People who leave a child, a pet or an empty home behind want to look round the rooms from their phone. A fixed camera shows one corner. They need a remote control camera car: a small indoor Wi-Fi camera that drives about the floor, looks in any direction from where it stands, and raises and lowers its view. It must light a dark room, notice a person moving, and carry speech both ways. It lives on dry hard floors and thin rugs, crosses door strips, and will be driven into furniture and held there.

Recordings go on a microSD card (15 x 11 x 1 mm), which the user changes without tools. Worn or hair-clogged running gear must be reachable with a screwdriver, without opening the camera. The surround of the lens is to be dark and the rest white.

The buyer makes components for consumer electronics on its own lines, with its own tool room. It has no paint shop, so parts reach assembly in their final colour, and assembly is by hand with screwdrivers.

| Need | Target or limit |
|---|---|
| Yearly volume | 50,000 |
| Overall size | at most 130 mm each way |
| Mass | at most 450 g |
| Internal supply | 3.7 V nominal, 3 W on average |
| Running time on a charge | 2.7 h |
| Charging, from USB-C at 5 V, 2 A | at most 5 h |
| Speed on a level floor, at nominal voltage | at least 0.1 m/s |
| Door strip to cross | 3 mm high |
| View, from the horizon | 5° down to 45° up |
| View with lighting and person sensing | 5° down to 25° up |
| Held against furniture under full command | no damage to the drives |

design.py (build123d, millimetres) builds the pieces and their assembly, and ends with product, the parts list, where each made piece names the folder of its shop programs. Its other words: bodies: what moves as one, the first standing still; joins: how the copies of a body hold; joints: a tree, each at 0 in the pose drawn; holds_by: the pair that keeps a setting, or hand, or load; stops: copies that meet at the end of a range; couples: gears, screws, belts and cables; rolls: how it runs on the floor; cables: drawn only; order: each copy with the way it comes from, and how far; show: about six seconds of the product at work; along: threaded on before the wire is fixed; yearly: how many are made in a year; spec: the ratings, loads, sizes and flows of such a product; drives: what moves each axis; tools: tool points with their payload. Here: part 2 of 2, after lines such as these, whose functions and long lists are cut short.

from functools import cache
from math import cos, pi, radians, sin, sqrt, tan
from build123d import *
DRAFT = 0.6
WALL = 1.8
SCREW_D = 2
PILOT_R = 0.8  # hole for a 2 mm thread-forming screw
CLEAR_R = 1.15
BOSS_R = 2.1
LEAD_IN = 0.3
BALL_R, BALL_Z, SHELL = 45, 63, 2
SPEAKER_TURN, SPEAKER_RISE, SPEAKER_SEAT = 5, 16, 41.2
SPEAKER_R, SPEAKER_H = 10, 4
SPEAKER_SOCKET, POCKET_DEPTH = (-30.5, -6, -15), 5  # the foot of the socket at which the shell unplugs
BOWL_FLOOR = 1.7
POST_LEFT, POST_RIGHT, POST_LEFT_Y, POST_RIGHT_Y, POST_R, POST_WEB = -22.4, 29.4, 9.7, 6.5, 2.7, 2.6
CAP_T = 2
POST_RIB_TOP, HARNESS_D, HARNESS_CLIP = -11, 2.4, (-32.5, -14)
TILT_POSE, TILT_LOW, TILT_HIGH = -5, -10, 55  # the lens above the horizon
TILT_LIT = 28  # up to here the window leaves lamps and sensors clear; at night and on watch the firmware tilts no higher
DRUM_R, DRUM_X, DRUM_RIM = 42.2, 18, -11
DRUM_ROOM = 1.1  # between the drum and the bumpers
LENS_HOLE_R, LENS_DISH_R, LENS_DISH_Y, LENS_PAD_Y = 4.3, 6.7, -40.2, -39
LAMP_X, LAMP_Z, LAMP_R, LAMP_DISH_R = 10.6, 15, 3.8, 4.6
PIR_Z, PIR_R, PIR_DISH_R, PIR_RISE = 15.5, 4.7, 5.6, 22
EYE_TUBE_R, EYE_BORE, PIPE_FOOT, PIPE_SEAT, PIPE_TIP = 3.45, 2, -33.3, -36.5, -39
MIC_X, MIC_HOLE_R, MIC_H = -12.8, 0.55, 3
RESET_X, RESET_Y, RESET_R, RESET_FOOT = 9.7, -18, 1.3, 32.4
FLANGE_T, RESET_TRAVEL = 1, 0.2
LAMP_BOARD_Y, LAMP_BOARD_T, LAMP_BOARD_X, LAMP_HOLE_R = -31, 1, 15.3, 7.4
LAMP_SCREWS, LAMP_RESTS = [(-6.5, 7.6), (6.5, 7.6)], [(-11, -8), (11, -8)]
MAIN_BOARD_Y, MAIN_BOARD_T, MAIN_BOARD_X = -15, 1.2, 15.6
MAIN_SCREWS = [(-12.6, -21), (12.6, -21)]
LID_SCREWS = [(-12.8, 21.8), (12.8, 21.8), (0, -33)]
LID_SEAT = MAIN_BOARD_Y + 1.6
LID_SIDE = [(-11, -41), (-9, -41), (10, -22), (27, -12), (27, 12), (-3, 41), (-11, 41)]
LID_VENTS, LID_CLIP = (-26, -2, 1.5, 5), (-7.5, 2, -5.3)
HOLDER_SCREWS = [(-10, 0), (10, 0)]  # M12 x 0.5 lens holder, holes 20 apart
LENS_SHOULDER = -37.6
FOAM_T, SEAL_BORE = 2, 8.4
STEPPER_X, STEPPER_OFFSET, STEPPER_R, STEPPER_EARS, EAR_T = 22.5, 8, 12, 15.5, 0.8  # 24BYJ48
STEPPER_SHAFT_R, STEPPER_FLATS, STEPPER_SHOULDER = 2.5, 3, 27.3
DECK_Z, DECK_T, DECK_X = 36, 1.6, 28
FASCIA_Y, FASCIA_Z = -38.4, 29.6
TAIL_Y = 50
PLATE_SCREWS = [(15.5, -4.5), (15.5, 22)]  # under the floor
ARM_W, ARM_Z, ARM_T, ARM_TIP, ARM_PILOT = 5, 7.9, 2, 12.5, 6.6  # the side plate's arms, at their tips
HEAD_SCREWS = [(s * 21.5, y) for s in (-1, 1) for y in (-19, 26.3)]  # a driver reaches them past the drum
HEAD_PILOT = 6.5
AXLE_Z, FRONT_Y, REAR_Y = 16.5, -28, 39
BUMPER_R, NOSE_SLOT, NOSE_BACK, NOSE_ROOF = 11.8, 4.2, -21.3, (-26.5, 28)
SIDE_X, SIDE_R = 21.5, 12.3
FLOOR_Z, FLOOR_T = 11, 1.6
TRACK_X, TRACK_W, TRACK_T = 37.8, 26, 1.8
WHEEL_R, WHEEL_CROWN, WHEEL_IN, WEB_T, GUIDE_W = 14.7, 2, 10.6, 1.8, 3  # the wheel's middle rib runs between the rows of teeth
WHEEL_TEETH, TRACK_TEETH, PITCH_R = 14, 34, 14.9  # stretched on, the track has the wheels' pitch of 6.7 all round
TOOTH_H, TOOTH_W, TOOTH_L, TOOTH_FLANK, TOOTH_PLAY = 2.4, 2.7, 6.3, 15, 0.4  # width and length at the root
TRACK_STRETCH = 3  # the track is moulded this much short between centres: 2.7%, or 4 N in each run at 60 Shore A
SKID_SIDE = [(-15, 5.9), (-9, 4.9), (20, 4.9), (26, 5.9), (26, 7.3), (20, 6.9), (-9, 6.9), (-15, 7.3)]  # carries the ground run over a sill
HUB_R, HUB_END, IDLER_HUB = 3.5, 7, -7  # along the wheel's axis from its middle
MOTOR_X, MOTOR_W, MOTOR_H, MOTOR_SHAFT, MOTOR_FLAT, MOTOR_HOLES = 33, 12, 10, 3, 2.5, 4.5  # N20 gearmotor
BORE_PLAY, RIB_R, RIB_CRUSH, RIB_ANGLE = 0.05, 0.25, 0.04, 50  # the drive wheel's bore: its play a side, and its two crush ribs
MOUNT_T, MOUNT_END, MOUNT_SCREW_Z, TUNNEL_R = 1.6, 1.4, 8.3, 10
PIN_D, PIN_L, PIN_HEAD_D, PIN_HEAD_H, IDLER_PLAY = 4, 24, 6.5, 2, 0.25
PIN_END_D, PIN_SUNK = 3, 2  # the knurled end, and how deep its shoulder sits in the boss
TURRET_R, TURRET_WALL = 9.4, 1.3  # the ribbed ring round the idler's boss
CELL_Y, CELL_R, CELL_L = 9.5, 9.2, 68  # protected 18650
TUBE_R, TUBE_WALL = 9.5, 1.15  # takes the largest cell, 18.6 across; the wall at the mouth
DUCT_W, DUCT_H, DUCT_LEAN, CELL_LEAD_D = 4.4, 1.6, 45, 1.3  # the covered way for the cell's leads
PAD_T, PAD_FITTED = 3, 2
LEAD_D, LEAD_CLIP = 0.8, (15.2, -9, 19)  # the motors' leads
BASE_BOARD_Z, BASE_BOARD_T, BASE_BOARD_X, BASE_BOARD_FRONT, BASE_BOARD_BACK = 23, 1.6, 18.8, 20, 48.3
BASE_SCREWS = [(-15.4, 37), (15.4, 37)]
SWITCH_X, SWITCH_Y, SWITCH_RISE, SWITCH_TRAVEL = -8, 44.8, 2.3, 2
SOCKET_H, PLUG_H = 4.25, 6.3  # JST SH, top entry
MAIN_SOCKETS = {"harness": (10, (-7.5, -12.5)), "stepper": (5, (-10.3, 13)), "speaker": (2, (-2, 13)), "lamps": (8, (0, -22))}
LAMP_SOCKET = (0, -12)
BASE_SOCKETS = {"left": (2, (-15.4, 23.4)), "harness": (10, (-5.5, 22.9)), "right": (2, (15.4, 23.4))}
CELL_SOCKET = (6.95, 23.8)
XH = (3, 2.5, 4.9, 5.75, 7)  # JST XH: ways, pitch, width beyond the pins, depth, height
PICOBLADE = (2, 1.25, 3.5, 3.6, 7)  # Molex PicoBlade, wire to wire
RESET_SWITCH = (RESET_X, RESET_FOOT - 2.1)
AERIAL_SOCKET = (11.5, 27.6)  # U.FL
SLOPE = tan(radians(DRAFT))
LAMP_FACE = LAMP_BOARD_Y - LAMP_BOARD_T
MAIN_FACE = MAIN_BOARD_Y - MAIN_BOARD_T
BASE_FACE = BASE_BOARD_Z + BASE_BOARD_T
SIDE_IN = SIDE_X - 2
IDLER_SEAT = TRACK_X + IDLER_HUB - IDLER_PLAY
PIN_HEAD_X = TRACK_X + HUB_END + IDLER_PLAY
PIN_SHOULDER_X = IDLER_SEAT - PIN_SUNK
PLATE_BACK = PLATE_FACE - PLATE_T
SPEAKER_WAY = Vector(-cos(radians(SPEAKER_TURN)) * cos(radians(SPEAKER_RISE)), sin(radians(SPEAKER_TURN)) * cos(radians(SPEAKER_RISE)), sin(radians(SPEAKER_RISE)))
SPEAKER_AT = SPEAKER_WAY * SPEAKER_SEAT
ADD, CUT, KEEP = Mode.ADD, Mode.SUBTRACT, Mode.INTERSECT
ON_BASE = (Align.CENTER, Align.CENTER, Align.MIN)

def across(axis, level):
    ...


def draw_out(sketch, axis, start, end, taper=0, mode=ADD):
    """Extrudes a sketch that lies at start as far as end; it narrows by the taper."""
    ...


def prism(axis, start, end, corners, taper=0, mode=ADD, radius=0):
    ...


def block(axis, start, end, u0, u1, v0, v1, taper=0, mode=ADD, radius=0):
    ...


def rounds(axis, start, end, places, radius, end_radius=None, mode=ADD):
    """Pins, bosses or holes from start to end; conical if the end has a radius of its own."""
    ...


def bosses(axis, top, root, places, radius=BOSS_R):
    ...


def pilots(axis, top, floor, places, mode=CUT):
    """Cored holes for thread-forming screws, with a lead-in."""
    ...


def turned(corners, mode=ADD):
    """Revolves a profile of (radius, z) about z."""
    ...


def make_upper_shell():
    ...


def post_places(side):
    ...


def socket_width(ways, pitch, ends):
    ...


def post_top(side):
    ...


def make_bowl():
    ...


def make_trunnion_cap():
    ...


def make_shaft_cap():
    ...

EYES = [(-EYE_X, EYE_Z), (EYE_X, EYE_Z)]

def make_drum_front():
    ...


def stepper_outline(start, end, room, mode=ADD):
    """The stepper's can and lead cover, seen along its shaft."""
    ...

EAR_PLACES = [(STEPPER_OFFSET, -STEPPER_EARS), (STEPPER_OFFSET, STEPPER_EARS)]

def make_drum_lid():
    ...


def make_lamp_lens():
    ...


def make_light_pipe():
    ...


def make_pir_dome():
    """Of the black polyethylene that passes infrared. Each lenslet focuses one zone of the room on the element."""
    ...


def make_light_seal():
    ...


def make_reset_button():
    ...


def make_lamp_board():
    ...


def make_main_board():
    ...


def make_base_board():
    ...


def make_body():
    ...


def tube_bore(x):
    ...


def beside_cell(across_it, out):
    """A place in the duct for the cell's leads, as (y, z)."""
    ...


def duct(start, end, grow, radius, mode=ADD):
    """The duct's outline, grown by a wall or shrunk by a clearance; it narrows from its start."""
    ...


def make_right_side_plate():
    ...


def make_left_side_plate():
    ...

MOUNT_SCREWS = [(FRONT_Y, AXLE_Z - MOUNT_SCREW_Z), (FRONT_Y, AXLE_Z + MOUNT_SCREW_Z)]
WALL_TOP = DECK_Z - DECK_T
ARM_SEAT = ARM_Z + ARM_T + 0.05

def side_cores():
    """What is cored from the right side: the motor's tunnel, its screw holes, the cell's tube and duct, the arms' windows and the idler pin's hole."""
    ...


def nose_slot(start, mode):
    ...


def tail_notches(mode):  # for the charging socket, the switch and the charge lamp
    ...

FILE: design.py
@cache
def make_chassis():
    floor, foot = FLOOR_Z + FLOOR_T, AXLE_Z - SIDE_R
    tail = lambda z: TAIL_Y - (FASCIA_Z - 0.1 - z) * SLOPE
    with BuildPart() as wall:
        with BuildSketch(across("x", SIDE_X)) as side:
            Polygon((FRONT_Y, foot), (tail(foot), foot), (TAIL_Y, FASCIA_Z - 0.1), (TAIL_Y - 2, FASCIA_Z - 0.1), (TAIL_Y - 2.2, WALL_TOP), (FRONT_Y - 5, WALL_TOP), (FRONT_Y - 5.2, AXLE_Z), align=None)
            fillet(side.vertices().group_by(Axis.Y)[0].sort_by(Axis.X)[-1], 6)
            with Locations((FRONT_Y, AXLE_Z)):
                Circle(SIDE_R)
        draw_out(side.sketch, "x", SIDE_X, SIDE_IN - 1)
        rounds("z", WALL_TOP, WALL_TOP - 8, HEAD_SCREWS[2:], BOSS_R + 0.1)
        prism("y", -60, 60, [(0, 0), (SIDE_IN + 0.12, 0), (SIDE_IN, FLOOR_Z), (SIDE_IN, floor), (SIDE_IN + 0.25, 36), (0, 36)], mode=CUT)
    with BuildPart() as bumper:
        rear = FRONT_Y + BUMPER_R
        under = (FRONT_Y + sqrt(BUMPER_R**2 - (AXLE_Z - FLOOR_Z) ** 2), FLOOR_Z)
        with BuildSketch(across("x", SIDE_X)) as drum:
            with BuildLine():
                ThreePointArc((rear, AXLE_Z), (FRONT_Y - BUMPER_R, AXLE_Z), under)
                Polyline(under, (rear + 0.08, FLOOR_Z), (rear, AXLE_Z))
            make_face()
        draw_out(drum.sketch, "x", SIDE_X, NOSE_SLOT - 1)
        nose_slot(-60, CUT)
        with Locations((0, 0, BALL_Z)):  # room for the drum
            Sphere(DRUM_R + DRUM_ROOM, rotation=(0, 90, 0), mode=CUT)
        prism("y", NOSE_BACK + 1, 0, [(0, floor), (NOSE_SLOT + 0.1, floor), (NOSE_SLOT + 0.3, 30), (0, 30)], mode=CUT)
    with BuildPart() as half:
        add(wall.part)
        add(bumper.part)
        back = [(NOSE_BACK, FLOOR_Z), (NOSE_BACK + 1.7, FLOOR_Z), (NOSE_BACK + 1.4, 24.3), NOSE_ROOF, (NOSE_ROOF[0] - 0.05, NOSE_ROOF[1] - 1.6), (NOSE_BACK - 0.2, 23.4)]
        prism("x", 0, NOSE_SLOT + 1, back)
        # Floor, rear wall and the cell's trough
        block("z", FLOOR_Z, floor, 0, SIDE_IN + 1, NOSE_BACK + 1, TAIL_Y - 1)
        prism("x", 0, SIDE_IN + 1, [(TAIL_Y - 1.7, FLOOR_Z), (tail(FLOOR_Z), FLOOR_Z), (TAIL_Y, FASCIA_Z - 0.1), (TAIL_Y - 1.4, FASCIA_Z - 0.1)])
        with BuildSketch(Plane.YZ) as trough:
            with Locations((CELL_Y, AXLE_Z)):
                Circle(TUBE_R + 1.5)
            with Locations((CELL_Y, FLOOR_Z + 0.5)):
                Rectangle(30, 10, align=(Align.CENTER, Align.MAX), mode=KEEP)
        draw_out(trough.sketch, "x", 0, SIDE_IN + 1)
        rounds("x", 0, SIDE_IN, [(CELL_Y, AXLE_Z)], TUBE_R - 0.05, mode=CUT)
        # The cell's tube, closed all round, with the duct's roof and the track's skid
        bosses("x", PLATE_BACK, SIDE_X, [(CELL_Y, AXLE_Z)], tube_bore(PLATE_BACK) + TUBE_WALL)
        duct(SIDE_X, PLATE_BACK, TUBE_WALL + 2 * (PLATE_BACK - SIDE_X) * SLOPE, 1.8)
        prism("x", SIDE_X, TRACK_X + GUIDE_W / 2 + TOOTH_L + 1, SKID_SIDE, DRAFT)
        # The idler's boss, ribbed to a wide ring that spreads its load to floor and rear wall
        idler, ring = [(REAR_Y, AXLE_Z)], TURRET_R - TURRET_WALL
        bosses("x", IDLER_SEAT - 0.5, SIDE_X, idler, TURRET_R)
        rounds("x", IDLER_SEAT, SIDE_X, idler, ring, ring - 0.1, CUT)
        for wide, high in ((ring + 0.5, TURRET_WALL / 2), (TURRET_WALL / 2, ring + 0.5)):
            block("x", SIDE_X, IDLER_SEAT - 0.5, REAR_Y - wide, REAR_Y + wide, AXLE_Z - high, AXLE_Z + high, DRAFT)
        bosses("x", IDLER_SEAT, SIDE_X, idler, HUB_R)
        add(side_cores(), mode=CUT)
        block("z", 30, 18, 8, 13, -21.8, -14, DRAFT, CUT)  # way for the motor's leads
        x, y, z = LEAD_CLIP  # a notched rib keeps them clear of the drum
        block("z", floor, z + 2, x - 2.5, SIDE_IN + 1, y - 0.65, y + 0.65, DRAFT)
        block("z", z + 2, z - LEAD_D, x - LEAD_D, x + LEAD_D, y - 2, y + 2, DRAFT, CUT)
        # Bosses and ledges for the base board
        bosses("z", BASE_BOARD_Z, floor, BASE_SCREWS[1:])
        x, y = BASE_SCREWS[1]  # its rib also braces the wall behind the idler
        block("z", floor, BASE_BOARD_Z - 0.5, x, SIDE_IN + 1, y - 1.2, y + 0.1, DRAFT)
        pilots("z", BASE_BOARD_Z, floor, BASE_SCREWS[1:])
        for y in (23, 46):
            block("z", floor, BASE_BOARD_Z, BASE_BOARD_X - 1.3, SIDE_IN + 1, y - 0.65, y + 0.65, DRAFT)
        pilots("z", WALL_TOP, WALL_TOP - HEAD_PILOT, HEAD_SCREWS[2:])
        # Blind bosses for the side plate's screws
        bosses("z", ARM_SEAT + ARM_PILOT + 1.2, floor, PLATE_SCREWS)
        bosses("z", ARM_SEAT, FLOOR_Z, PLATE_SCREWS)
        pilots("z", ARM_SEAT, ARM_SEAT + ARM_PILOT, PLATE_SCREWS)
    with BuildPart() as chassis:
        add(half.part)
        mirror(about=Plane.YZ)
        tail_notches(CUT)
    return chassis.part


@cache
def make_motor_mount():
    """A cup over the gearbox, on a flange that closes the tunnel; z runs outward from the chassis wall."""
    face = MOTOR_X - SIDE_X
    w, h = MOTOR_W / 2 + 0.05, MOTOR_H / 2 + 0.05
    grow = face * SLOPE
    with BuildPart() as mount:
        rounds("z", 0, MOUNT_T, [(0, 0)], TUNNEL_R + 0.9, TUNNEL_R + 0.87)
        block("z", MOUNT_T, face + MOUNT_END, -w - 1.3, w + 1.3, -h - 1.25, h + 1.25, DRAFT, radius=1)
        block("z", 0, face, -w - grow, w + grow, -h - grow, h + grow, DRAFT, CUT)
        with BuildSketch() as pilot:
            Circle(TUNNEL_R - 0.08)
            Circle(TUNNEL_R - 1.3, mode=CUT)
            Rectangle(30, 11, mode=KEEP)
        draw_out(pilot.sketch, "z", 0, -2, 4)
        rounds("z", face, face + MOUNT_END, [(0, 0)], 2.05, mode=CUT)
        rounds("z", face, face + MOUNT_END, [(-MOTOR_HOLES, 0), (MOTOR_HOLES, 0)], 0.9, mode=CUT)
        rounds("z", 0, MOUNT_T, [(0, -MOUNT_SCREW_Z), (0, MOUNT_SCREW_Z)], CLEAR_R, mode=CUT)
    return mount.part


def wheel(hub_start):
    """A crowned rim on a middle web, grooved from each end for a row of the track's teeth; z runs outward from the middle of the track."""
    edge = TRACK_W / 2
    with BuildSketch(Plane.XZ) as section:
        with BuildLine():
            Polyline((WHEEL_R - WHEEL_CROWN, -edge), (WHEEL_IN + 0.3, -edge), (WHEEL_IN + 0.15, 0), (HUB_R, 0), (HUB_R - 0.07, hub_start), (0, hub_start), (0, HUB_END),
                     (HUB_R - 0.07, HUB_END), (HUB_R, WEB_T), (WHEEL_IN + 0.15, WEB_T), (WHEEL_IN + 0.3, edge), (WHEEL_R - WHEEL_CROWN, edge))
            ThreePointArc((WHEEL_R - WHEEL_CROWN, edge), (WHEEL_R, 0), (WHEEL_R - WHEEL_CROWN, -edge))
        make_face()
        roots = [corner for corner in section.vertices() if corner.X > 0 and 0 <= round(corner.Y, 1) <= WEB_T and round(corner.X, 1) < WHEEL_R]
        fillet(roots, 0.6)
    revolve(section.sketch, Axis.Z)
    floor, top = WHEEL_R - TOOTH_H - 0.2, WHEEL_R + 0.5
    half = lambda radius: TOOTH_W / 2 + TOOTH_PLAY + (radius - WHEEL_R) * tan(radians(TOOTH_FLANK))
    for side in (-1, 1):
        with BuildSketch(across("z", side * GUIDE_W / 2)) as grooves:
            with PolarLocations(0, WHEEL_TEETH, 180 / WHEEL_TEETH):
                Polygon((floor, -half(floor)), (top, -half(top)), (top, half(top)), (floor, half(floor)), align=None)
        draw_out(grooves.sketch, "z", side * GUIDE_W / 2, side * edge, -DRAFT, CUT)


DRIVE_HUB = MOTOR_X + MOUNT_END + 2.1 - TRACK_X  # clears the motor's screws with the shaft's end play


def shaft_bore(start, end):
    """For the gearmotor's D-shaft. Two crush ribs press the flat home, so that the wheel goes on lightly: the gearbox takes the push."""
    with BuildSketch(across("z", start)) as section:
        Circle(MOTOR_SHAFT / 2 + BORE_PLAY)
        with Locations((0, MOTOR_FLAT - MOTOR_SHAFT / 2)):
            Rectangle(4, 2, align=(Align.CENTER, Align.MIN), mode=CUT)
        with PolarLocations(MOTOR_SHAFT / 2 - RIB_CRUSH + RIB_R, 2, -90 - RIB_ANGLE, 2 * RIB_ANGLE, endpoint=True):
            Circle(RIB_R, mode=CUT)
    draw_out(section.sketch, "z", start, end, mode=CUT)


@cache
def make_drive_wheel():
    with BuildPart() as drive:
        wheel(DRIVE_HUB)
        shaft_bore(DRIVE_HUB, MOTOR_X + 10 - TRACK_X)
        rounds("z", DRIVE_HUB, DRIVE_HUB + 0.9, [(0, 0)], MOTOR_SHAFT / 2 + LEAD_IN, 0.9, CUT)
    return drive.part


@cache
def make_idler_wheel():
    with BuildPart() as idler:
        wheel(IDLER_HUB)
        for end, way in ((IDLER_HUB, 1), (HUB_END, -1)):
            rounds("z", 0, end, [(0, 0)], PIN_D / 2 + 0.1, PIN_D / 2 + 0.1 + abs(end) * SLOPE, CUT)
            rounds("z", end, end + way * 0.5, [(0, 0)], PIN_D / 2 + 0.4, PIN_D / 2 - 0.1, CUT)
    return idler.part


PIN_STEP = PIN_SHOULDER_X - PIN_HEAD_X
PIN_PROFILE = [(0, -PIN_L), (PIN_END_D / 2 - LEAD_IN, -PIN_L), (PIN_END_D / 2, -PIN_L + 0.5), (PIN_END_D / 2, PIN_STEP), (PIN_D / 2, PIN_STEP), (PIN_D / 2, 0),
               (PIN_HEAD_D / 2, 0), (PIN_HEAD_D / 2, PIN_HEAD_H - LEAD_IN), (PIN_HEAD_D / 2 - LEAD_IN, PIN_HEAD_H), (0, PIN_HEAD_H)]


@cache
def make_idler_pin():
    """It is pressed home on its shoulder, which leaves the wheel its end float."""
    # The end that is pressed into the chassis is knurled; it is drawn plain
    with BuildPart() as pin:
        turned(PIN_PROFILE)
    return pin.part


TRACK_RUN = REAR_Y - FRONT_Y - TRACK_STRETCH


def tooth_places():
    """Even steps along the track's pitch line; each place lies at a tooth's root, and its z points inward."""
    bend, places = pi * PITCH_R, []
    for n in range(TRACK_TEETH // 2):
        along = (n + 0.5) * 2 * (TRACK_RUN + bend) / TRACK_TEETH - bend / 2
        run = min(max(along, 0), TRACK_RUN)
        out = Vector(sin((along - run) / PITCH_R), cos((along - run) / PITCH_R))
        for side in (-1, 1):
            way = Vector(out.X, side * out.Y)
            places.append(Plane(Vector(run, 0) + way * WHEEL_R, x_dir=(0, 0, 1), z_dir=-way).location)
    return places


@cache
def track_form(outside):
    """All that lies within the track's inner or outer face; z runs along the axles, x from the drive wheel to the idler."""
    edge = TRACK_W / 2
    crown, side = WHEEL_R + TRACK_T * outside, WHEEL_R - WHEEL_CROWN + (TRACK_T - 0.2) * outside
    with BuildSketch(Plane.YZ) as section:
        with BuildLine():
            Polyline((side, edge), (0, edge), (0, -edge), (side, -edge))
            ThreePointArc((side, -edge), (crown, 0), (side, edge))
        make_face()
    with BuildPart() as end:
        revolve(section.sketch, Axis.Z, 180)
    with BuildPart() as pair:  # two teeth, with the way for the wheels' middle rib between them
        with BuildSketch() as roots:
            with GridLocations(GUIDE_W + TOOTH_PLAY + TOOTH_L, 0, 2, 1):
                Rectangle(TOOTH_L, TOOTH_W)
        draw_out(roots.sketch, "z", 0, TOOTH_H, TOOTH_FLANK)
    with BuildPart() as form:
        add(end.part)
        extrude(end.faces().filter_by(Plane.YZ), TRACK_RUN, dir=(1, 0, 0))
        add(Pos(TRACK_RUN, 0, 0) * end.part.rotate(Axis.Z, 180))
        if not outside:
            with Locations(*tooth_places()):
                add(pair.part, mode=CUT)
    return form.part


@cache
def make_track():
    with BuildPart() as track:
        add(track_form(True))
        add(track_form(False), mode=CUT)
    return track.part


@cache
def make_cell_pad():
    with BuildPart() as pad:
        Cylinder(CELL_R - 0.2, PAD_T, align=ON_BASE)
    return pad.part


@cache
def make_switch_cap():
    with BuildPart() as cap:
        block("z", 0, 1, -5, 5, -2, 2)
        block("z", 1, 4.6, -2.05, 2.05, -1.95, 1.95, DRAFT)
        block("z", 0, 3.4, -0.98, 0.98, -0.98, 0.98, mode=CUT)
    return cap.part


# ---- Bought parts
@cache
def make_screw(diameter, length, head_d, head_h, tip):
    r = diameter / 2
    with BuildPart() as screw:
        turned([(0, -length), (r - tip / 2, -length), (r, -length + tip), (r, 0), (head_d / 2, 0), (head_d / 2, head_h * 0.55), (head_d * 0.34, head_h), (0, head_h)])
        with BuildSketch(across("z", head_h)) as recess:
            Rectangle(diameter, diameter / 4)
            Rectangle(diameter / 4, diameter)
        draw_out(recess.sketch, "z", head_h, head_h * 0.35, mode=CUT)
    return screw.part


def make_tapping_screw(length):
    return make_screw(SCREW_D, length, 3.8, 1.66, 1.6)


@cache
def make_gearmotor():
    w, h = MOTOR_W / 2, MOTOR_H / 2
    with BuildPart() as motor:
        for start, end in ((0, -2.2), (-4.6, -5.2), (-8.2, -9)):  # plates of the open gearbox
            block("z", start, end, -w, w, -h, h)
        rounds("z", 0, -9, [(-4.2, -3.3), (4.2, 3.3)], 1.2)
        rounds("z", -2.6, -7.8, [(-1.2, 1), (1.6, -1.2)], 3.3)
        with BuildSketch(across("z", -9)) as can:
            Circle(w)
            Rectangle(MOTOR_W, MOTOR_H, mode=KEEP)
        draw_out(can.sketch, "z", -9, -24)
        rounds("z", -24, -25.2, [(0, 0)], 2.5)
        for side in (-1, 1):
            block("z", -24, -25.6, side * 3.7, side * 4, -0.75, 0.75)
        rounds("z", 0, 0.7, [(0, 0)], 2)
        rounds("z", 0.7, -2, [(0, 0)], MOTOR_SHAFT / 2 + 0.02, mode=CUT)
        rounds("z", 0, -2.2, [(-MOTOR_HOLES, 0), (MOTOR_HOLES, 0)], 0.8, mode=CUT)
    return motor.part


@cache
def make_motor_shaft():
    with BuildPart() as shaft:
        rounds("z", -1.95, 10, [(0, 0)], MOTOR_SHAFT / 2)
        block("z", 1.95, 10, -2, 2, MOTOR_FLAT - MOTOR_SHAFT / 2, 2, mode=CUT)
    return shaft.part


@cache
def make_stepper():
    face = STEPPER_X + EAR_T
    with BuildPart() as stepper:
        stepper_outline(face, face - 19, 0)
        with BuildSketch(across("x", STEPPER_X)) as ears:
            with Locations((STEPPER_OFFSET, 0)):
                SlotCenterToCenter(2 * STEPPER_EARS, 5.6, rotation=90)
            with Locations(*EAR_PLACES):
                Circle(1.5, mode=CUT)
        draw_out(ears.sketch, "x", STEPPER_X, face)
        rounds("x", face, face + 1.5, [(0, 0)], 3.9)
        rounds("x", face + 1.5, face - 4, [(0, 0)], STEPPER_SHAFT_R + 0.02, mode=CUT)
    return stepper.part


@cache
def make_stepper_shaft():
    with BuildPart() as shaft:
        rounds("x", STEPPER_X + EAR_T - 3.95, STEPPER_SHOULDER + 6, [(0, 0)], STEPPER_SHAFT_R)
        for side in (-1, 1):
            block("x", STEPPER_SHOULDER, STEPPER_SHOULDER + 6, side * STEPPER_FLATS / 2, side * 3, -3, 3, mode=CUT)
    return shaft.part


HOLDER_H, LENS_FOOT = 13, 6.5  # from the board's face


@cache
def make_lens_holder():
    with BuildPart() as holder:
        block("z", 0, 5, -7.9, 7.9, -7.9, 7.9, radius=1)
        with BuildSketch():
            SlotCenterToCenter(20, 4.4)
        extrude(amount=5)
        rounds("z", 5, HOLDER_H, [(0, 0)], 7)
        block("z", 0, 3.8, -6.6, 6.6, -6.6, 6.6, mode=CUT)
        rounds("z", 3.8, HOLDER_H, [(0, 0)], 6, mode=CUT)
        rounds("z", 0, 5, HOLDER_SCREWS, PILOT_R, mode=CUT)
    return holder.part


@cache
def make_lens():
    shoulder = MAIN_FACE - LENS_SHOULDER
    with BuildPart() as lens:
        turned([(0, LENS_FOOT), (6, LENS_FOOT), (6, shoulder - 4), (7, shoulder - 4), (7, shoulder), (4.1, shoulder), (4.1, shoulder + 2.4), (3.2, shoulder + 2.4), (2.2, shoulder + 1.6), (0, shoulder + 1.6)])
        with BuildSketch(Plane.XZ):
            with BuildLine():
                ThreePointArc((2.1, shoulder + 1.6), (1.1, shoulder + 2.1), (0, shoulder + 2.25))
                Polyline((0, shoulder + 2.25), (0, shoulder + 1.6), (2.1, shoulder + 1.6))
            make_face()
        revolve(axis=Axis.Z)
    return lens.part


@cache
def make_lamp_led():
    with BuildPart() as led:
        block("z", 0, 0.7, -1.75, 1.75, -1.4, 1.4, radius=0.3)
    return led.part


@cache
def make_microphone():
    # Its boot is drawn as it is squeezed against the sound duct
    with BuildPart() as microphone:
        turned([(0, 0), (2.4, 0), (2.4, MIC_H - 0.2), (0.8, MIC_H - 0.2), (0.8, 1.5), (0, 1.5)])
    return microphone.part


@cache
def make_speaker():
    with BuildPart() as speaker:
        turned([(0, -SPEAKER_H), (5, -SPEAKER_H), (5, -2.4), (SPEAKER_R, -1.8), (SPEAKER_R, 0), (SPEAKER_R - 1.7, 0), (4, -1.2), (0, -0.6)])
    return speaker.part


@cache
def make_aerial():
    with BuildPart() as aerial:
        block("z", 0, 0.3, -7, 7, -11, 11, radius=1)
    return aerial.part


@cache
def make_cell():
    with BuildPart() as cell:
        Cylinder(CELL_R, CELL_L)
        chamfer(cell.edges().filter_by(GeomType.CIRCLE), 0.4)
    return cell.part


@cache
def make_socket(ways, pitch=1, ends=3, depth=2.9, height=SOCKET_H):
    half = socket_width(ways, pitch, ends) / 2 - 0.5
    with BuildPart() as socket:
        block("z", 0, height, -half - 0.5, half + 0.5, -depth / 2, depth / 2)
        block("z", 1, height, -half, half, -depth / 2 + 0.5, depth / 2 - 0.5, mode=CUT)
        block("z", 1, height, -0.4, 0.4, 0, depth / 2, mode=CUT)
    return socket.part


@cache
def make_plug(ways, pitch=1, ends=3, depth=2.9, height=SOCKET_H):
    half = socket_width(ways, pitch, ends) / 2 - 0.5
    with BuildPart() as plug:
        block("z", 1, height, -half - 0.015, half + 0.015, -depth / 2 + 0.5, depth / 2 - 0.5)  # friction lock
        block("z", 1.5, height, -0.35, 0.35, 0, depth / 2 - 0.1)  # key
        block("z", height, height + PLUG_H - SOCKET_H, -half - 0.4, half + 0.4, -depth / 2 + 0.1, depth / 2 - 0.1)
    return plug.part


@cache
def make_aerial_socket():  # U.FL
    with BuildPart() as socket:
        block("z", 0, 0.35, -1.3, 1.3, -1.3, 1.3)
        rounds("z", 0.35, 1.25, [(0, 0)], 1)
    return socket.part


@cache
def make_aerial_plug():  # U.FL
    with BuildPart() as plug:
        rounds("z", 0.45, 2.4, [(0, 0)], 1.4)
        block("z", 1.2, 2.4, -3, 0, -0.7, 0.7)
        rounds("z", 0.45, 1.25, [(0, 0)], 0.985, mode=CUT)
    return plug.part


@cache
def make_power_switch():
    with BuildPart() as switch:
        block("z", 0, 4.6, -4.3, 4.3, -2.2, 2.2)
        block("y", -1.5, 1.7, -2 - SWITCH_TRAVEL / 2, 2 + SWITCH_TRAVEL / 2, SWITCH_RISE - 1.45, SWITCH_RISE + 1.45, mode=CUT)
        block("y", 1.7, 2.2, -1.1 - SWITCH_TRAVEL / 2, 1.1 + SWITCH_TRAVEL / 2, SWITCH_RISE - 1.1, SWITCH_RISE + 1.1, mode=CUT)
    return switch.part


@cache
def make_switch_lever():
    with BuildPart() as lever:
        block("y", -1.48, 1.68, -2, 2, SWITCH_RISE - 1.42, SWITCH_RISE + 1.42)
        block("y", 1.68, 5.9, -1, 1, SWITCH_RISE - 1, SWITCH_RISE + 1)
    return lever.part


@cache
def make_reset_switch():
    with BuildPart() as switch:
        block("z", 0, 1.35, -1.75, 1.75, -1.45, 1.45)
        block("y", -0.5 - RESET_TRAVEL, 0.5, -1.2, 1.2, 0.2, 1.15, mode=CUT)
        block("y", 0.5, 1.45, -0.87, 0.87, 0.2, 1.15, mode=CUT)
    return switch.part


@cache
def make_reset_plunger():
    with BuildPart() as plunger:
        block("y", -0.5, 0.5, -1.18, 1.18, 0.22, 1.13)
        block("y", 0.5, 2.1, -0.85, 0.85, 0.22, 1.13)
    return plunger.part


# ---- Places
def facing(origin, z_dir, x_dir):
    return Plane(origin, x_dir=x_dir, z_dir=z_dir).location


def outward(side, x, y, z):
    return facing((side * x, y, z), (side, 0, 0), (0, side, 0))


HEAD = Pos(0, 0, BALL_Z)
DRUM = HEAD * Rot(-TILT_POSE, 0, 0)
forward = lambda y, x=0, z=0: DRUM * Pos(x, y, z) * Rot(90, 0, 0)
backward = lambda y, x=0, z=0: DRUM * Pos(x, y, z) * Rot(-90, 0, 0)
on_base = lambda x, y: Pos(x, y, BASE_FACE)
SIDES = (-1, 1)
SPEAKER = HEAD * Plane(SPEAKER_AT, z_dir=SPEAKER_WAY).location
SLANT = (Vector(0, *LID_SIDE[5]) - Vector(0, *LID_SIDE[4])).normalized()
AERIAL_WAY = Vector(0, -SLANT.Z, SLANT.Y)
AERIAL_AT = Vector(0, *LID_SIDE[4]) + SLANT * 20 + AERIAL_WAY * WALL
SWITCH_ON = SWITCH_X + SWITCH_TRAVEL / 2

if __name__ == "__main__":
    assembly = Compound(children=[
        Pos(0, 0, 0) * make_chassis(),  # Chassis-1
        Pos(0, 0, 0) * make_body(),  # Body-1
        Pos(0, 0, 0) * make_left_side_plate(),  # Left side plate-1
        Pos(0, 0, 0) * make_right_side_plate(),  # Right side plate-1
        *[outward(s, SIDE_X, FRONT_Y, AXLE_Z) * make_motor_mount() for s in SIDES],  # Motor mount
        *[outward(s, MOTOR_X, FRONT_Y, AXLE_Z) * make_gearmotor() for s in SIDES],  # Gearmotor
        *[outward(s, MOTOR_X, FRONT_Y, AXLE_Z) * make_motor_shaft() for s in SIDES],  # Motor shaft
        *[outward(s, MOTOR_X + MOUNT_END, FRONT_Y + y, AXLE_Z) * make_screw(1.6, 3, 3.2, 1.3, 0.2) for s in SIDES for y in (-MOTOR_HOLES, MOTOR_HOLES)],  # Motor screw
        *[outward(s, TRACK_X, FRONT_Y, AXLE_Z) * make_drive_wheel() for s in SIDES],  # Drive wheel
        *[outward(s, TRACK_X, REAR_Y, AXLE_Z) * make_idler_wheel() for s in SIDES],  # Idler wheel
        *[outward(s, PIN_HEAD_X, REAR_Y, AXLE_Z) * make_idler_pin() for s in SIDES],  # Idler pin
        *[outward(1, s * TRACK_X, FRONT_Y + TRACK_STRETCH / 2, AXLE_Z) * make_track() for s in SIDES],  # Track
        outward(1, 0, CELL_Y, AXLE_Z) * make_cell(),  # Cell-1
        *[outward(s, CELL_L / 2 + (PAD_FITTED - PAD_T) / 2, CELL_Y, AXLE_Z) * make_cell_pad() for s in SIDES],  # Cell pad
        Pos(0, 0, BASE_BOARD_Z) * make_base_board(),  # Base board-1
        on_base(SWITCH_X, SWITCH_Y) * make_power_switch(),  # Power switch-1
        on_base(SWITCH_ON, SWITCH_Y) * make_switch_lever(),  # Switch lever-1
        Pos(SWITCH_ON, SWITCH_Y + 2.5, BASE_FACE + SWITCH_RISE) * Rot(-90, 0, 0) * make_switch_cap(),  # Switch cap-1
        on_base(*CELL_SOCKET) * make_socket(*XH),  # Cell socket-1
        on_base(*CELL_SOCKET) * make_plug(*XH),  # Cell plug-1
        *[place * make_socket(2) for place in (on_base(*BASE_SOCKETS["left"][1]), on_base(*BASE_SOCKETS["right"][1]), backward(MAIN_BOARD_Y, *MAIN_SOCKETS["speaker"][1]))],  # Two-way socket
        *[place * make_plug(2) for place in (on_base(*BASE_SOCKETS["left"][1]), on_base(*BASE_SOCKETS["right"][1]), backward(MAIN_BOARD_Y, *MAIN_SOCKETS["speaker"][1]))],  # Two-way plug
        *[place * make_socket(10) for place in (on_base(*BASE_SOCKETS["harness"][1]), backward(MAIN_BOARD_Y, *MAIN_SOCKETS["harness"][1]))],  # Harness socket
        *[place * make_plug(10) for place in (on_base(*BASE_SOCKETS["harness"][1]), backward(MAIN_BOARD_Y, *MAIN_SOCKETS["harness"][1]))],  # Harness plug
        *[place * make_socket(8) for place in (backward(LAMP_BOARD_Y, *LAMP_SOCKET), backward(MAIN_BOARD_Y, *MAIN_SOCKETS["lamps"][1]))],  # Lamp socket
        *[place * make_plug(8) for place in (backward(LAMP_BOARD_Y, *LAMP_SOCKET), backward(MAIN_BOARD_Y, *MAIN_SOCKETS["lamps"][1]))],  # Lamp plug
        backward(MAIN_BOARD_Y, *MAIN_SOCKETS["stepper"][1]) * make_socket(5),  # Stepper socket-1
        backward(MAIN_BOARD_Y, *MAIN_SOCKETS["stepper"][1]) * make_plug(5),  # Stepper plug-1
        HEAD * make_bowl(),  # Bowl-1
        HEAD * make_upper_shell(),  # Upper shell-1
        SPEAKER * make_speaker(),  # Speaker-1
        HEAD * Pos(SPEAKER_SOCKET) * make_socket(*PICOBLADE),  # Speaker socket-1
        HEAD * Pos(SPEAKER_SOCKET) * make_plug(*PICOBLADE),  # Speaker plug-1
        HEAD * Pos(POST_LEFT, 0, post_top(-1)) * make_trunnion_cap(),  # Trunnion cap-1
        HEAD * Pos(POST_RIGHT, 0, post_top(1)) * make_shaft_cap(),  # Shaft cap-1
        HEAD * make_stepper_shaft(),  # Stepper shaft-1
        DRUM * make_stepper(),  # Stepper-1
        DRUM * make_drum_front(),  # Drum front-1
        DRUM * make_drum_lid(),  # Drum lid-1
        *[forward(LAMP_FACE, s * LAMP_X, LAMP_Z) * make_lamp_lens() for s in SIDES],  # Lamp lens
        *[forward(LAMP_FACE, s * LAMP_X, LAMP_Z) * make_lamp_led() for s in SIDES],  # Lamp LED
        *[forward(PIPE_FOOT, x, z) * make_light_pipe() for x, z in EYES],  # Light pipe
        forward(LAMP_FACE, 0, PIR_Z) * make_pir_dome(),  # PIR dome-1
        forward(LAMP_FACE, MIC_X) * make_microphone(),  # Microphone-1
        forward(LAMP_BOARD_Y) * make_lamp_board(),  # Lamp board-1
        forward(MAIN_BOARD_Y) * make_main_board(),  # Main board-1
        forward(MAIN_FACE) * make_lens_holder(),  # Lens holder-1
        forward(MAIN_FACE) * make_lens(),  # Lens-1
        forward((LENS_SHOULDER + LENS_PAD_Y + FOAM_T) / 2) * make_light_seal(),  # Light seal-1
        forward(MAIN_FACE, *RESET_SWITCH) * make_reset_switch(),  # Reset switch-1
        forward(MAIN_FACE, *RESET_SWITCH) * make_reset_plunger(),  # Reset plunger-1
        DRUM * Pos(RESET_X, RESET_Y, RESET_FOOT) * make_reset_button(),  # Reset button-1
        DRUM * facing(AERIAL_AT, AERIAL_WAY, (1, 0, 0)) * make_aerial(),  # Aerial-1
        backward(MAIN_BOARD_Y, *AERIAL_SOCKET) * make_aerial_socket(),  # Aerial socket-1
        backward(MAIN_BOARD_Y, *AERIAL_SOCKET) * make_aerial_plug(),  # Aerial plug-1
        *[backward(LAMP_BOARD_Y, x, z) * make_tapping_screw(6) for x, z in LAMP_SCREWS],  # Short screw
        *[backward(MAIN_BOARD_Y, x, z) * make_tapping_screw(6) for x, z in HOLDER_SCREWS + MAIN_SCREWS],  # Short screw
        *[DRUM * outward(1, STEPPER_X + EAR_T, y, z) * make_tapping_screw(6) for y, z in EAR_PLACES],  # Short screw
        *[on_base(x, y) * make_tapping_screw(6) for x, y in BASE_SCREWS],  # Short screw
        *[backward(LID_SEAT, x, z) * make_tapping_screw(8) for x, z in LID_SCREWS],  # Long screw
        *[outward(s, SIDE_X + MOUNT_T, y, z) * make_tapping_screw(8) for s in SIDES for y, z in MOUNT_SCREWS],  # Long screw
        *[Pos(x, y, DECK_Z + BOWL_FLOOR) * make_tapping_screw(8) for x, y in HEAD_SCREWS],  # Long screw
        *[HEAD * Pos(x, y, post_top(s) + CAP_T) * make_tapping_screw(8) for s in SIDES for x, y in post_places(s)],  # Long screw
        *[Pos(s * x, y, ARM_Z - 0.03) * Rot(180, 0, 0) * make_tapping_screw(8) for s in SIDES for x, y in PLATE_SCREWS],  # Long screw
    ])


def copies(name, first, last=None):
    return [f"{name}-{n}" for n in range(first, (last or first) + 1)]


def in_drum(x, y, z):
    return list((DRUM * Pos(x, y, z)).position)


def drum_way(x, y, z):
    return list(Vector(x, y, z).rotate(Axis.X, -TILT_POSE))


def put(names, way, travel=30):
    return {"put": names, "from": list(way), "travel": travel}


def made(folder, material, finish):
    return {"folder": folder, "material": material, "finish": finish}


def bought(name, finish, grams, **more):
    return {"bought": name, "finish": finish, "grams": grams, **more}


def cable(d, colour, *points):
    return {"d": d, "finish": f"{colour} plastic", "through": list(points)}


def fixed(at, way):
    return ["base", list(at), list(way)]


def in_head(at, way):
    return fixed(HEAD.position + Vector(at), way)


def tilting(at, way):
    return ["camera", in_drum(*at), drum_way(*way)]

def main_plug(name, way=0):
    x, z = MAIN_SOCKETS[name][1]
    return (x + way, MAIN_BOARD_Y + PLUG_H, z)


def base_plug(name, way=0):
    x, y = BASE_SOCKETS[name][1]
    return (x + way, y, BASE_FACE + PLUG_H)


UP, DOWN, BACK, FRONT = (0, 0, 1), (0, 0, -1), drum_way(0, 1, 0), drum_way(0, -1, 0)
PAIR = [(-0.5, "red"), (0.5, "black")]
WHITE, BLACK = "#f1f1ef plastic", "#0b0c0d gloss plastic"
GEARMOTOR = "N20 gear motor 4.5 V 100 rpm 150:1, 0.9 A stalled"
STEPPER = "24BYJ48 geared stepper motor 5 V 64:1"
SLIDE_SWITCH = "slide switch SPDT right-angle 12 V 0.3 A with detent"
TACT_SWITCH = "side-push tact switch 3.5 x 2.9, 12 V 50 mA, sprung by its snap dome"


def track_steps(side, n):
    out, name = (side, 0, 0), "Left" if side < 0 else "Right"
    return [
        {"group": f"{name} drive", "steps": [{"put": [f"Motor mount-{n}"]}, put([f"Gearmotor-{n}", f"Motor shaft-{n}"], (-side, 0, 0)), put(copies("Motor screw", 2 * n - 1, 2 * n), out, 10)]},
        put([f"@{name} drive"], out, 40),
        put(copies("Long screw", 2 * n + 2, 2 * n + 3), out, 25),
        put([f"Drive wheel-{n}", f"Idler wheel-{n}"], out),
        put([f"Idler pin-{n}"], out, 35),
        {"put": [f"Track-{n}"], "in_place": "opened"},  # it is endless, and is stretched over the wheels
    ]


def plate_steps(side, n):
    out, name = (side, 0, 0), "Left" if side < 0 else "Right"
    return [put([f"Cell pad-{n}"], out, 25), put([f"{name} side plate-1"], out, 50), put(copies("Long screw", 2 * n + 14, 2 * n + 15), DOWN, 20)]


product = {
    "name": "Remote control camera car",
    "yearly": 50000,
    "pieces": {
        "Chassis": made("chassis", "ABS", WHITE),
        "Body": made("body", "ABS", WHITE),
        "Left side plate": made("left_side_plate", "ABS", WHITE),
        "Right side plate": made("right_side_plate", "ABS", WHITE),
        "Motor mount": made("motor_mount", "ABS", "black plastic"),
        "Drive wheel": made("drive_wheel", "acetal (POM)", "black plastic"),
        "Idler wheel": made("idler_wheel", "acetal (POM)", "black plastic"),
        "Idler pin": made("idler_pin", "cold-heading steel C10C", "nickel"),
        "Track": made("track", "rubber NR", "black rubber"),
        "Cell pad": made("cell_pad", "foam", "dark grey foam"),
        "Switch cap": made("switch_cap", "ABS", "black plastic"),
        "Bowl": made("bowl", "ABS", WHITE),
        "Upper shell": made("upper_shell", "PC-ABS", BLACK),
        "Trunnion cap": made("trunnion_cap", "acetal (POM)", "white plastic"),
        "Shaft cap": made("shaft_cap", "acetal (POM)", "white plastic"),
        "Drum front": made("drum_front", "PC-ABS", BLACK),
        "Drum lid": made("drum_lid", "ABS", "black plastic"),
        "Lamp lens": made("lamp_lens", "PC", "clear"),
        "Light pipe": made("light_pipe", "PC", "#2a2c31 gloss plastic"),  # smoked
        "PIR dome": made("pir_dome", "HDPE", "#1c1d20 plastic"),
        "Light seal": made("light_seal", "foam", "black foam"),
        "Reset button": made("reset_button", "ABS", "black plastic"),
        "Base board": made("base_board", "FR4", "green"),
        "Main board": made("main_board", "FR4", "green"),
        "Lamp board": made("lamp_board", "FR4", "black"),
        "Gearmotor": bought(GEARMOTOR, "steel", 9.4, threads=[{"male": False, "d": 1.6, "pitch": 0.35, "from": [x, 0, 0], "to": [x, 0, -2.2]} for x in (-MOTOR_HOLES, MOTOR_HOLES)]),
        "Motor shaft": bought(GEARMOTOR, "steel", 0.6),
        "Stepper": bought(STEPPER, "zinc steel", 27),
        "Stepper shaft": bought(STEPPER, "brass", 2),
        "Cell": bought("18650 lithium-ion cell 3.7 V 2600 mAh 5 A with protection circuit, 10k B3435 thermistor and leads", "#2a62b8 plastic", 48),
        "Power switch": bought(SLIDE_SWITCH, "steel", 0.5),
        "Switch lever": bought(SLIDE_SWITCH, "black plastic", 0.1),
        "Reset switch": bought(TACT_SWITCH, "steel", 0.04),
        "Reset plunger": bought(TACT_SWITCH, "black plastic", 0.01),
        "Lens": bought("M12 camera lens 3.6 mm F2.0", "#15161c plastic", 4.5, material="glass", threads=[{"male": True, "d": 12, "pitch": 0.5, "from": [0, 0, MAIN_FACE - LENS_SHOULDER - 4], "to": [0, 0, LENS_FOOT]}]),
        "Lens holder": bought("M12 lens holder with infrared filter, holes 20 apart", "black plastic", 1.5, material="PA6-GF30", threads=[{"male": False, "d": 12, "pitch": 0.5, "from": [0, 0, HOLDER_H], "to": [0, 0, 3.8]}]),
        "Lamp LED": bought("white LED 2835 3 V 60 mA", "#e8d66a plastic", 0.03),
        "Microphone": bought("electret microphone 4 mm with silicone boot", "black rubber", 0.2),
        "Speaker": bought("speaker 20 mm 8 ohm 1 W", "steel", 2.4),
        "Aerial": bought("self-adhesive flexible Wi-Fi antenna 2.4 GHz with U.FL lead", "black plastic", 0.5),
        "Aerial socket": bought("U.FL socket", "brass", 0.02),
        "Aerial plug": bought("U.FL plug", "brass", 0.04),
        "Cell socket": bought("JST XH socket 3-way 3 A", "white plastic", 0.35),
        "Cell plug": bought("JST XH plug 3-way 3 A", "white plastic", 0.25),
        "Speaker socket": bought("Molex PicoBlade wire-to-wire socket 2-way 1 A", "white plastic", 0.08),
        "Speaker plug": bought("Molex PicoBlade plug 2-way 1 A", "white plastic", 0.04),
        **{f"{name} {part}": bought(f"JST SH {part} {ways}-way 1 A", "#e9e2cf plastic", 0.02 * ways) for name, ways in (("Two-way", 2), ("Stepper", 5), ("Lamp", 8), ("Harness", 10)) for part in ("socket", "plug")},
        "Motor screw": {"bought": "ISO7045 M1.6x3"},
        "Short screw": {"bought": "TAPPING 2x6"},
        "Long screw": {"bought": "TAPPING 2x8"},
    },
    "bodies": {
        "base": ["Chassis-1"],
        "camera": ["Drum front-1", "Drum lid-1", "Stepper-1", *copies("Lamp lens", 1, 2), *copies("Lamp LED", 1, 2), "PIR dome-1", "Microphone-1", "Lamp board-1", "Main board-1", "Lens holder-1", "Lens-1",
                   "Light seal-1", *copies("Light pipe", 1, 2), "Reset switch-1", "Aerial-1", "Aerial socket-1", "Aerial plug-1", "Two-way socket-3", "Two-way plug-3", "Harness socket-2", "Harness plug-2", *copies("Lamp socket", 1, 2),
                   *copies("Lamp plug", 1, 2), "Stepper socket-1", "Stepper plug-1", *copies("Short screw", 1, 8), *copies("Long screw", 1, 3)],
        "left drive wheel": ["Drive wheel-1", "Motor shaft-1"],
        "right drive wheel": ["Drive wheel-2", "Motor shaft-2"],
        "left idler wheel": ["Idler wheel-1"],
        "right idler wheel": ["Idler wheel-2"],
        "switch slider": ["Switch lever-1", "Switch cap-1"],
        "reset key": ["Reset plunger-1", "Reset button-1"],  # the button only lies on the plunger, trapped by its flange
    },
    "joins": [
        ["Upper shell-1", "Bowl-1", "snap"],
        ["Speaker-1", "Upper shell-1", "glue"],
        ["Aerial-1", "Drum lid-1", "glue"],
        ["Lens-1", "Lens holder-1", "glue"],  # a drop on the thread, once it is focused
        # The motor screws are locked by a dry nylon patch, since a liquid would craze the ABS mount; it is not listed
        ["Switch cap-1", "Switch lever-1", "press"],  # its flange is also trapped behind the rear wall
        *[[f"Drive wheel-{n}", f"Motor shaft-{n}", "press"] for n in (1, 2)],
        *[[f"Idler pin-{n}", "Chassis-1", "press"] for n in (1, 2)],
        *[[f"Light pipe-{n}", "Drum front-1", "press"] for n in (1, 2)],
        ["Speaker socket-1", "Bowl-1", "press"],
        *[[name, "Base board-1", "solder"] for name in ("Power switch-1", "Cell socket-1", "Two-way socket-1", "Two-way socket-2", "Harness socket-1")],
        *[[name, "Main board-1", "solder"] for name in ("Reset switch-1", "Two-way socket-3", "Harness socket-2", "Lamp socket-2", "Stepper socket-1", "Aerial socket-1")],
        *[[name, "Lamp board-1", "solder"] for name in ("Lamp LED-1", "Lamp LED-2", "Microphone-1", "Lamp socket-1")],
        # The plugs hold by their friction locks, and come out by hand
        *[[f"{name} plug-{n}", f"{name} socket-{n}", "press"] for name, count in (("Cell", 1), ("Two-way", 3), ("Stepper", 1), ("Lamp", 2), ("Harness", 2), ("Speaker", 1), ("Aerial", 1)) for n in range(1, count + 1)],
    ],
    "joints": [
        {"name": "tilt", "type": "hinge", "on": "base", "moves": "camera", "at": [0, 0, BALL_Z], "axis": [-1, 0, 0], "range": [TILT_LOW - TILT_POSE, TILT_HIGH - TILT_POSE]},
        *[{"name": f"{name} {kind}", "type": "hinge", "on": "base", "moves": f"{name} {kind} wheel", "at": [s * TRACK_X, y, AXLE_Z], "axis": [1, 0, 0]}
          for s, name in zip(SIDES, ("left", "right")) for kind, y in (("drive", FRONT_Y), ("idler", REAR_Y))],
        {"name": "power", "type": "slide", "on": "base", "moves": "switch slider", "at": [SWITCH_ON, SWITCH_Y, BASE_FACE + SWITCH_RISE], "axis": [-1, 0, 0], "range": [0, SWITCH_TRAVEL], "holds_by": ["Switch lever-1", "Power switch-1"]},
        # The reset key holds no setting: the switch's snap dome pushes it back
        {"name": "reset", "type": "slide", "on": "camera", "moves": "reset key", "at": in_drum(RESET_X, RESET_Y, RESET_FOOT), "axis": drum_way(0, 0, -1), "range": [0, RESET_TRAVEL], "holds_by": ["Reset plunger-1", "Reset switch-1"]},
    ],
    "stops": [
        *[{"joint": "tilt", "at": end - TILT_POSE, "between": ["Drum lid-1", "Bowl-1"]} for end in (TILT_LOW, TILT_HIGH)],
        *[{"joint": "power", "at": at, "between": ["Switch lever-1", "Power switch-1"]} for at in (0, SWITCH_TRAVEL)],
        *[{"joint": "reset", "at": at, "between": ["Reset plunger-1", "Reset switch-1"]} for at in (0, RESET_TRAVEL)],
    ],
    "couples": [{"follows": f"{name} idler", "drive": f"{name} drive", "between": [f"Idler wheel-{n}", f"Drive wheel-{n}"], "belt": f"Track-{n}"} for n, name in ((1, "left"), (2, "right"))],
    "rolls": {"along": [0, -1, 0], "wheels": [["left drive", "Drive wheel-1"], ["right drive", "Drive wheel-2"]]},
    "drives": [
        {"joint": "tilt", "by": ["Stepper shaft-1", "Stepper-1"], "rated": 0.034, "peak": 0.04, "speed": 30},
        # The drives' peak is what their bridge's current limit gives; a track slips on the floor at 0.025 N m
        *[{"joint": f"{name} drive", "by": [f"Gearmotor-{n}", f"Motor shaft-{n}"], "rated": 0.033, "peak": 0.065, "speed": 480} for n, name in ((1, "left"), (2, "right"))],
    ],
    "tools": [{"on": "Lens-1", "at": in_drum(0, LENS_DISH_Y, 0), "payload_kg": 0}],
    # Supply rails
    #   USB-C socket, 5 V 2 A   -> TP5000 step-down charger, 0.8 A, with its own lamp -> cell; and by a Schottky diode to the system rail, while a MOSFET parts the cell from the load.
    #                              Parked and charging it takes 1.5 A; the firmware doesn't drive on the lead
    #   Cell, 3.7 V, 3 A        -> 22 AWG leads and JST XH plug -> 3 A fuse -> that MOSFET -> system rail
    #   System rail, 3 to 4.7 V -> power MOSFET, which the main switch works and a comparator opens under 3.1 V; it cuts the drives -> DRV8847 and step-up converter.
    #                              With both motors at their limit and all else on, it takes 2.4 A at 3.4 V and 2.6 A at the cut-off
    #   5.1 V, 1.2 A            -> MT3608, for the head alone, by the harness: electronics 0.5, stepper 0.2, lamps 0.12 and speaker 0.1 A
    #   3.3, 2.8, 1.8 and 0.8 V -> regulators on the main board, for processor, sensor, flash, card and radio; the lamp board takes 5 V and makes its own 3.3 V
    # Loads and inputs
    #   Gearmotors, 5 ohm, 80 rpm at 3.7 V: a bridge of the DRV8847 each, by the motor leads. It chops starts, reversals and stalls at 0.38 A,
    #     which is 0.74 W in a blocked motor, and shorts them to brake
    #   Tilt stepper, 0.2 A: ULN2003 on the main board, by its five-wire lead; homed on the upper moulded stop, no encoder
    #   Speaker: PAM8302 on the main board, by a pair through the trunnion to the socket in the bowl, and the speaker's own lead
    #   Lamps, PIR element, light sensor, status lamp, microphone: lamp board, by the eight-way ribbon to the processor
    #   Drive commands, cell voltage and charge state: harness
    # Harness, stepper lead and aerial lead each have a loop in the drum, so that the lid stands some 40 mm off while they are plugged
    # The harness is ten wires in a sleeve, drawn as one cable
    "cables": [
        cable(HARNESS_D, "black", tilting(main_plug("harness"), (0, 1, 0)), tilting((0, -3, -14.5), (1, 0.1, -0.3)), tilting((10, 3.5, -16.5), (0, 1, 0)), tilting((2, 10, -16), (-1, 0, 0.1)),
              tilting((-5.5, 4.5, -12.5), (-0.5, -0.6, 0.7)), tilting(LID_CLIP, UP), tilting((-15.5, -0.6, 2), (-1, -0.1, 0)), in_head((-26, 0, 1.8), (-1, 0, 0)), in_head((-34.5, 1.5, -6.5), (0, 0.3, -1)),
              in_head((HARNESS_CLIP[0], POST_LEFT_Y, HARNESS_CLIP[1]), (0.1, 1, -0.15)), in_head((-23, 21.5, -18.5), (1, 0.7, -0.3)), in_head((-13.4, 24.3, -21.5), (1, 0, -0.3)), fixed(base_plug("harness"), DOWN)),
        *[cable(0.7, colour, tilting(main_plug("speaker", n), (0, 1, 0)), tilting((-5 + n, 0.5 + n, 8), (-0.5, 0.4, -0.7)), tilting((-15, 2.6 + 0.8 * n, 0.5 - n), (-1, 0, -0.2)), in_head((-26, 2.3 + n, -1), (-1, 0, 0)),
                in_head((-29.5 + n, 2 + n, -7), DOWN), in_head((SPEAKER_SOCKET[0] + n, 0.5, -17), (0, -0.3, -1)), in_head((SPEAKER_SOCKET[0] + n, -3, -20.5), (0, -1, 0)), in_head(Vector(SPEAKER_SOCKET) + Vector(n, 0, 0), UP))
          for n, colour in PAIR],
        # The speaker's own lead is 85 long, so that the shell can be laid aside before it is unplugged
        *[cable(0.7, colour, in_head(Vector(SPEAKER_SOCKET) + Vector(n, 0, PICOBLADE[4] + PLUG_H - SOCKET_H), UP), in_head((-28.5 + n, -12, 8), (0.2, -0.4, 1)), in_head((-25 + n, -5, 25), (0, 1, 0.4)),
                in_head((-25.5 + n, 15, 20), (0, 0.5, -1)), in_head((-28 + n, 11, 9 + n), (-0.3, -1, -0.3)), in_head(SPEAKER_WAY * (SPEAKER_SEAT - SPEAKER_H) + Vector(0, 0, 4 * n), SPEAKER_WAY)) for n, colour in PAIR],
        *[cable(0.7, colour, tilting((STEPPER_X + EAR_T - 19, 21.5, n), (-1, 0, 0)), tilting((-11, 17, 4 + 0.8 * n), (-0.2, -0.7, 0.7)), tilting((-2, 13, 14 + 0.8 * n), (1, 0, 0.3)), tilting((8.5, 7.5, 16 + 0.8 * n), (0, -1, 0)),
                tilting((0, 2, 16.5 + 0.8 * n), (-1, 0, 0)), tilting(main_plug("stepper", n), (0, -1, 0)))
          for n, colour in zip(range(-2, 3), ("red", "orange", "yellow", "#e58fb0", "blue"))],
        *[cable(0.6, colour, tilting(main_plug("lamps", x), (0, 1, 0)), tilting((x, -5.2, -25.2), (0, 0, -1)), tilting((x, -9, -28.2), (0, -1, 0)), tilting((x, -16, -28.2), (0, -1, 0)), tilting((x, -19.6, -24), (0, 0, 1)),
                tilting((x, -19.6, -16.5), (0, 0, 1)), tilting((LAMP_SOCKET[0] + x, LAMP_BOARD_Y + PLUG_H, LAMP_SOCKET[1]), (0, -1, 0)))
          for x, colour in zip([way - 3.5 for way in range(8)], ("white", "blue", "green", "black", "black", "red", "yellow", "grey"))],
        cable(0.8, "black", tilting((AERIAL_SOCKET[0] - 3, MAIN_BOARD_Y + 1.8, AERIAL_SOCKET[1]), (-1, 0.3, 0)), tilting((-5, -10, 31), (-1, 0.2, 0.1)), tilting((-11, -5.5, 31), (0, 1, 0)), tilting((0, -1.5, 31), (1, 0, 0)),
              tilting((9, 1.5, 28.5), (0, 1, -0.7)), tilting((3.5, 5.5, 23), (-1, 0.3, -0.4)), tilting(AERIAL_AT + AERIAL_WAY * 0.3, -AERIAL_WAY)),
        *[cable(CELL_LEAD_D, colour, *[fixed((x, *beside_cell(n * (CELL_LEAD_D + 0.1), CELL_R + 0.9)), (1, 0, 0)) for x in (1 - CELL_L / 2, 2 - SIDE_IN)], fixed((-4 + n, 15 + n, 26 - n), (1, -0.1, 0.3)),
                fixed((CELL_SOCKET[0] - 1.5 + XH[1] * n, 15.5, 33.5), (0.3, 0.1, 1)), fixed((CELL_SOCKET[0] + XH[1] * n, 19.8, 38.2), (0.1, 1, 0)), fixed((CELL_SOCKET[0] + XH[1] * n, CELL_SOCKET[1], BASE_FACE + 9), DOWN))
          for n, colour in ((1, "red"), (0, "black"), (-1, "white"))],
        *[cable(LEAD_D, colour, fixed((s * (MOTOR_X - 25.4), FRONT_Y + 7.7 * n, AXLE_Z + 0.75), (0, 0.2 + n / 2, 1)), fixed((s * (8.3 + n), -22.5 + 3 * n, 20.8 - n), (0.3 * s, 1, 0)), fixed((s * (11 - n), -15.5, 19.5), (0.6 * s, 1, -0.3)),
                fixed((s * (LEAD_CLIP[0] - LEAD_D * n), *LEAD_CLIP[1:]), (0, 1, 0)), fixed((s * (LEAD_CLIP[0] - n), 0, 21.3), (0, 1, 0.9)), fixed((s * (LEAD_CLIP[0] - n), 8, 28), (0, 1, 0.6)),
                fixed((s * (LEAD_CLIP[0] - n), 19.5, 35), (0, 1, 0)), fixed(base_plug(name, -s * n), DOWN))
          for s, name in zip(SIDES, ("left", "right")) for n, colour in PAIR],
    ],
    "order": [
        {"put": ["Chassis-1"]},
        {"group": "power board", "steps": [
            {"put": ["Base board-1"]},
            put(["Power switch-1", "Switch lever-1"], UP, 10),
            put(["Cell socket-1", "Two-way socket-1", "Two-way socket-2", "Harness socket-1"], UP, 10),
            put(["Switch cap-1"], (0, 1, 0), 10)]},
        put(["@power board"], UP),
        put(copies("Short screw", 9, 10), UP),
        put(["Cell-1"], (1, 0, 0), 90),
        *track_steps(-1, 1),
        *track_steps(1, 2),
        put(["Cell plug-1", "Two-way plug-1", "Two-way plug-2"], UP, 15),
        put(["Body-1"], UP, 40),
        put(["Bowl-1"], UP),
        put(copies("Long screw", 8, 11), UP, 40),
        {"group": "drum", "steps": [
            {"put": ["Drum front-1"]},
            put([*copies("Lamp lens", 1, 2), *copies("Light pipe", 1, 2), "PIR dome-1", "Light seal-1"], BACK, 35),
            {"put": ["Reset button-1"], "path": [drum_way(0, 0, -5), drum_way(0, 15, 0)]},
            {"group": "lamps", "steps": [{"put": ["Lamp board-1"]}, put([*copies("Lamp LED", 1, 2), "Microphone-1"], FRONT, 10), put(["Lamp socket-1"], BACK, 10), put(["Lamp plug-1"], BACK, 10)]},
            put(["@lamps"], BACK),
            put(copies("Short screw", 1, 2), BACK),
            {"group": "camera board", "steps": [
                {"put": ["Main board-1"]},
                put(["Two-way socket-3", "Harness socket-2", "Lamp socket-2", "Stepper socket-1", "Aerial socket-1"], BACK, 10),
                put(["Reset switch-1", "Reset plunger-1"], FRONT, 10),
                put(["Lens holder-1"], FRONT, 10),
                put(copies("Short screw", 3, 4), BACK, 10),
                put(["Lens-1"], FRONT, 15)]},
            put(["@camera board"], BACK, 35),
            put(copies("Short screw", 5, 6), BACK, 15),
            put(["Two-way plug-3", "Lamp plug-2"], BACK, 15),
            {"group": "lid", "steps": [
                {"put": ["Drum lid-1"]},
                put(["Aerial-1"], FRONT, 35),
                put(["Stepper-1", "Stepper shaft-1"], (1, 0, 0), 25),
                put(copies("Short screw", 7, 8), (1, 0, 0), 15)]},
            # The harness is laid through the trunnion's slot into its clip in the open lid, and the speaker's pair beside it
            put(["Harness plug-2", "Stepper plug-1", "Aerial plug-1"], BACK, 15),
            put(["@lid"], BACK, 40),
            put(copies("Long screw", 1, 3), BACK, 45)]},
        put(["Harness plug-1"], UP, 40),  # with the drum held above the bowl
        put(["@drum"], UP, 70),
        put(["Trunnion cap-1", "Shaft cap-1"], UP, 50),
        put(copies("Long screw", 12, 15), UP, 50),
        put(["Speaker socket-1"], UP, 20),
        {"group": "cap", "steps": [{"put": ["Upper shell-1"]}, {"put": ["Speaker-1"], "path": [list(SPEAKER_WAY * -12), [0, 0, -40]]}]},
        put(["Speaker plug-1"], UP, 20),
        {"put": ["@cap"], "path": [[0, 0, 1.4], [0, -9, 17], [0, 0, 50]]},
        *plate_steps(-1, 1),
        *plate_steps(1, 2),
    ],
    "show": [
        {"move": {"roll": 150}, "seconds": 1.5},
        {"move": {"tilt": TILT_HIGH - TILT_POSE}, "seconds": 2},
        {"move": {"tilt": TILT_LIT - TILT_POSE}, "seconds": 1},
        {"light": True, "seconds": 0.5},
        {"move": {"tilt": 5, "roll": 0}, "seconds": 1.5},
    ],
    "spec": {"grams": 380, "volts": 3.7, "watts": 3, "run_hours": 2.7},
}
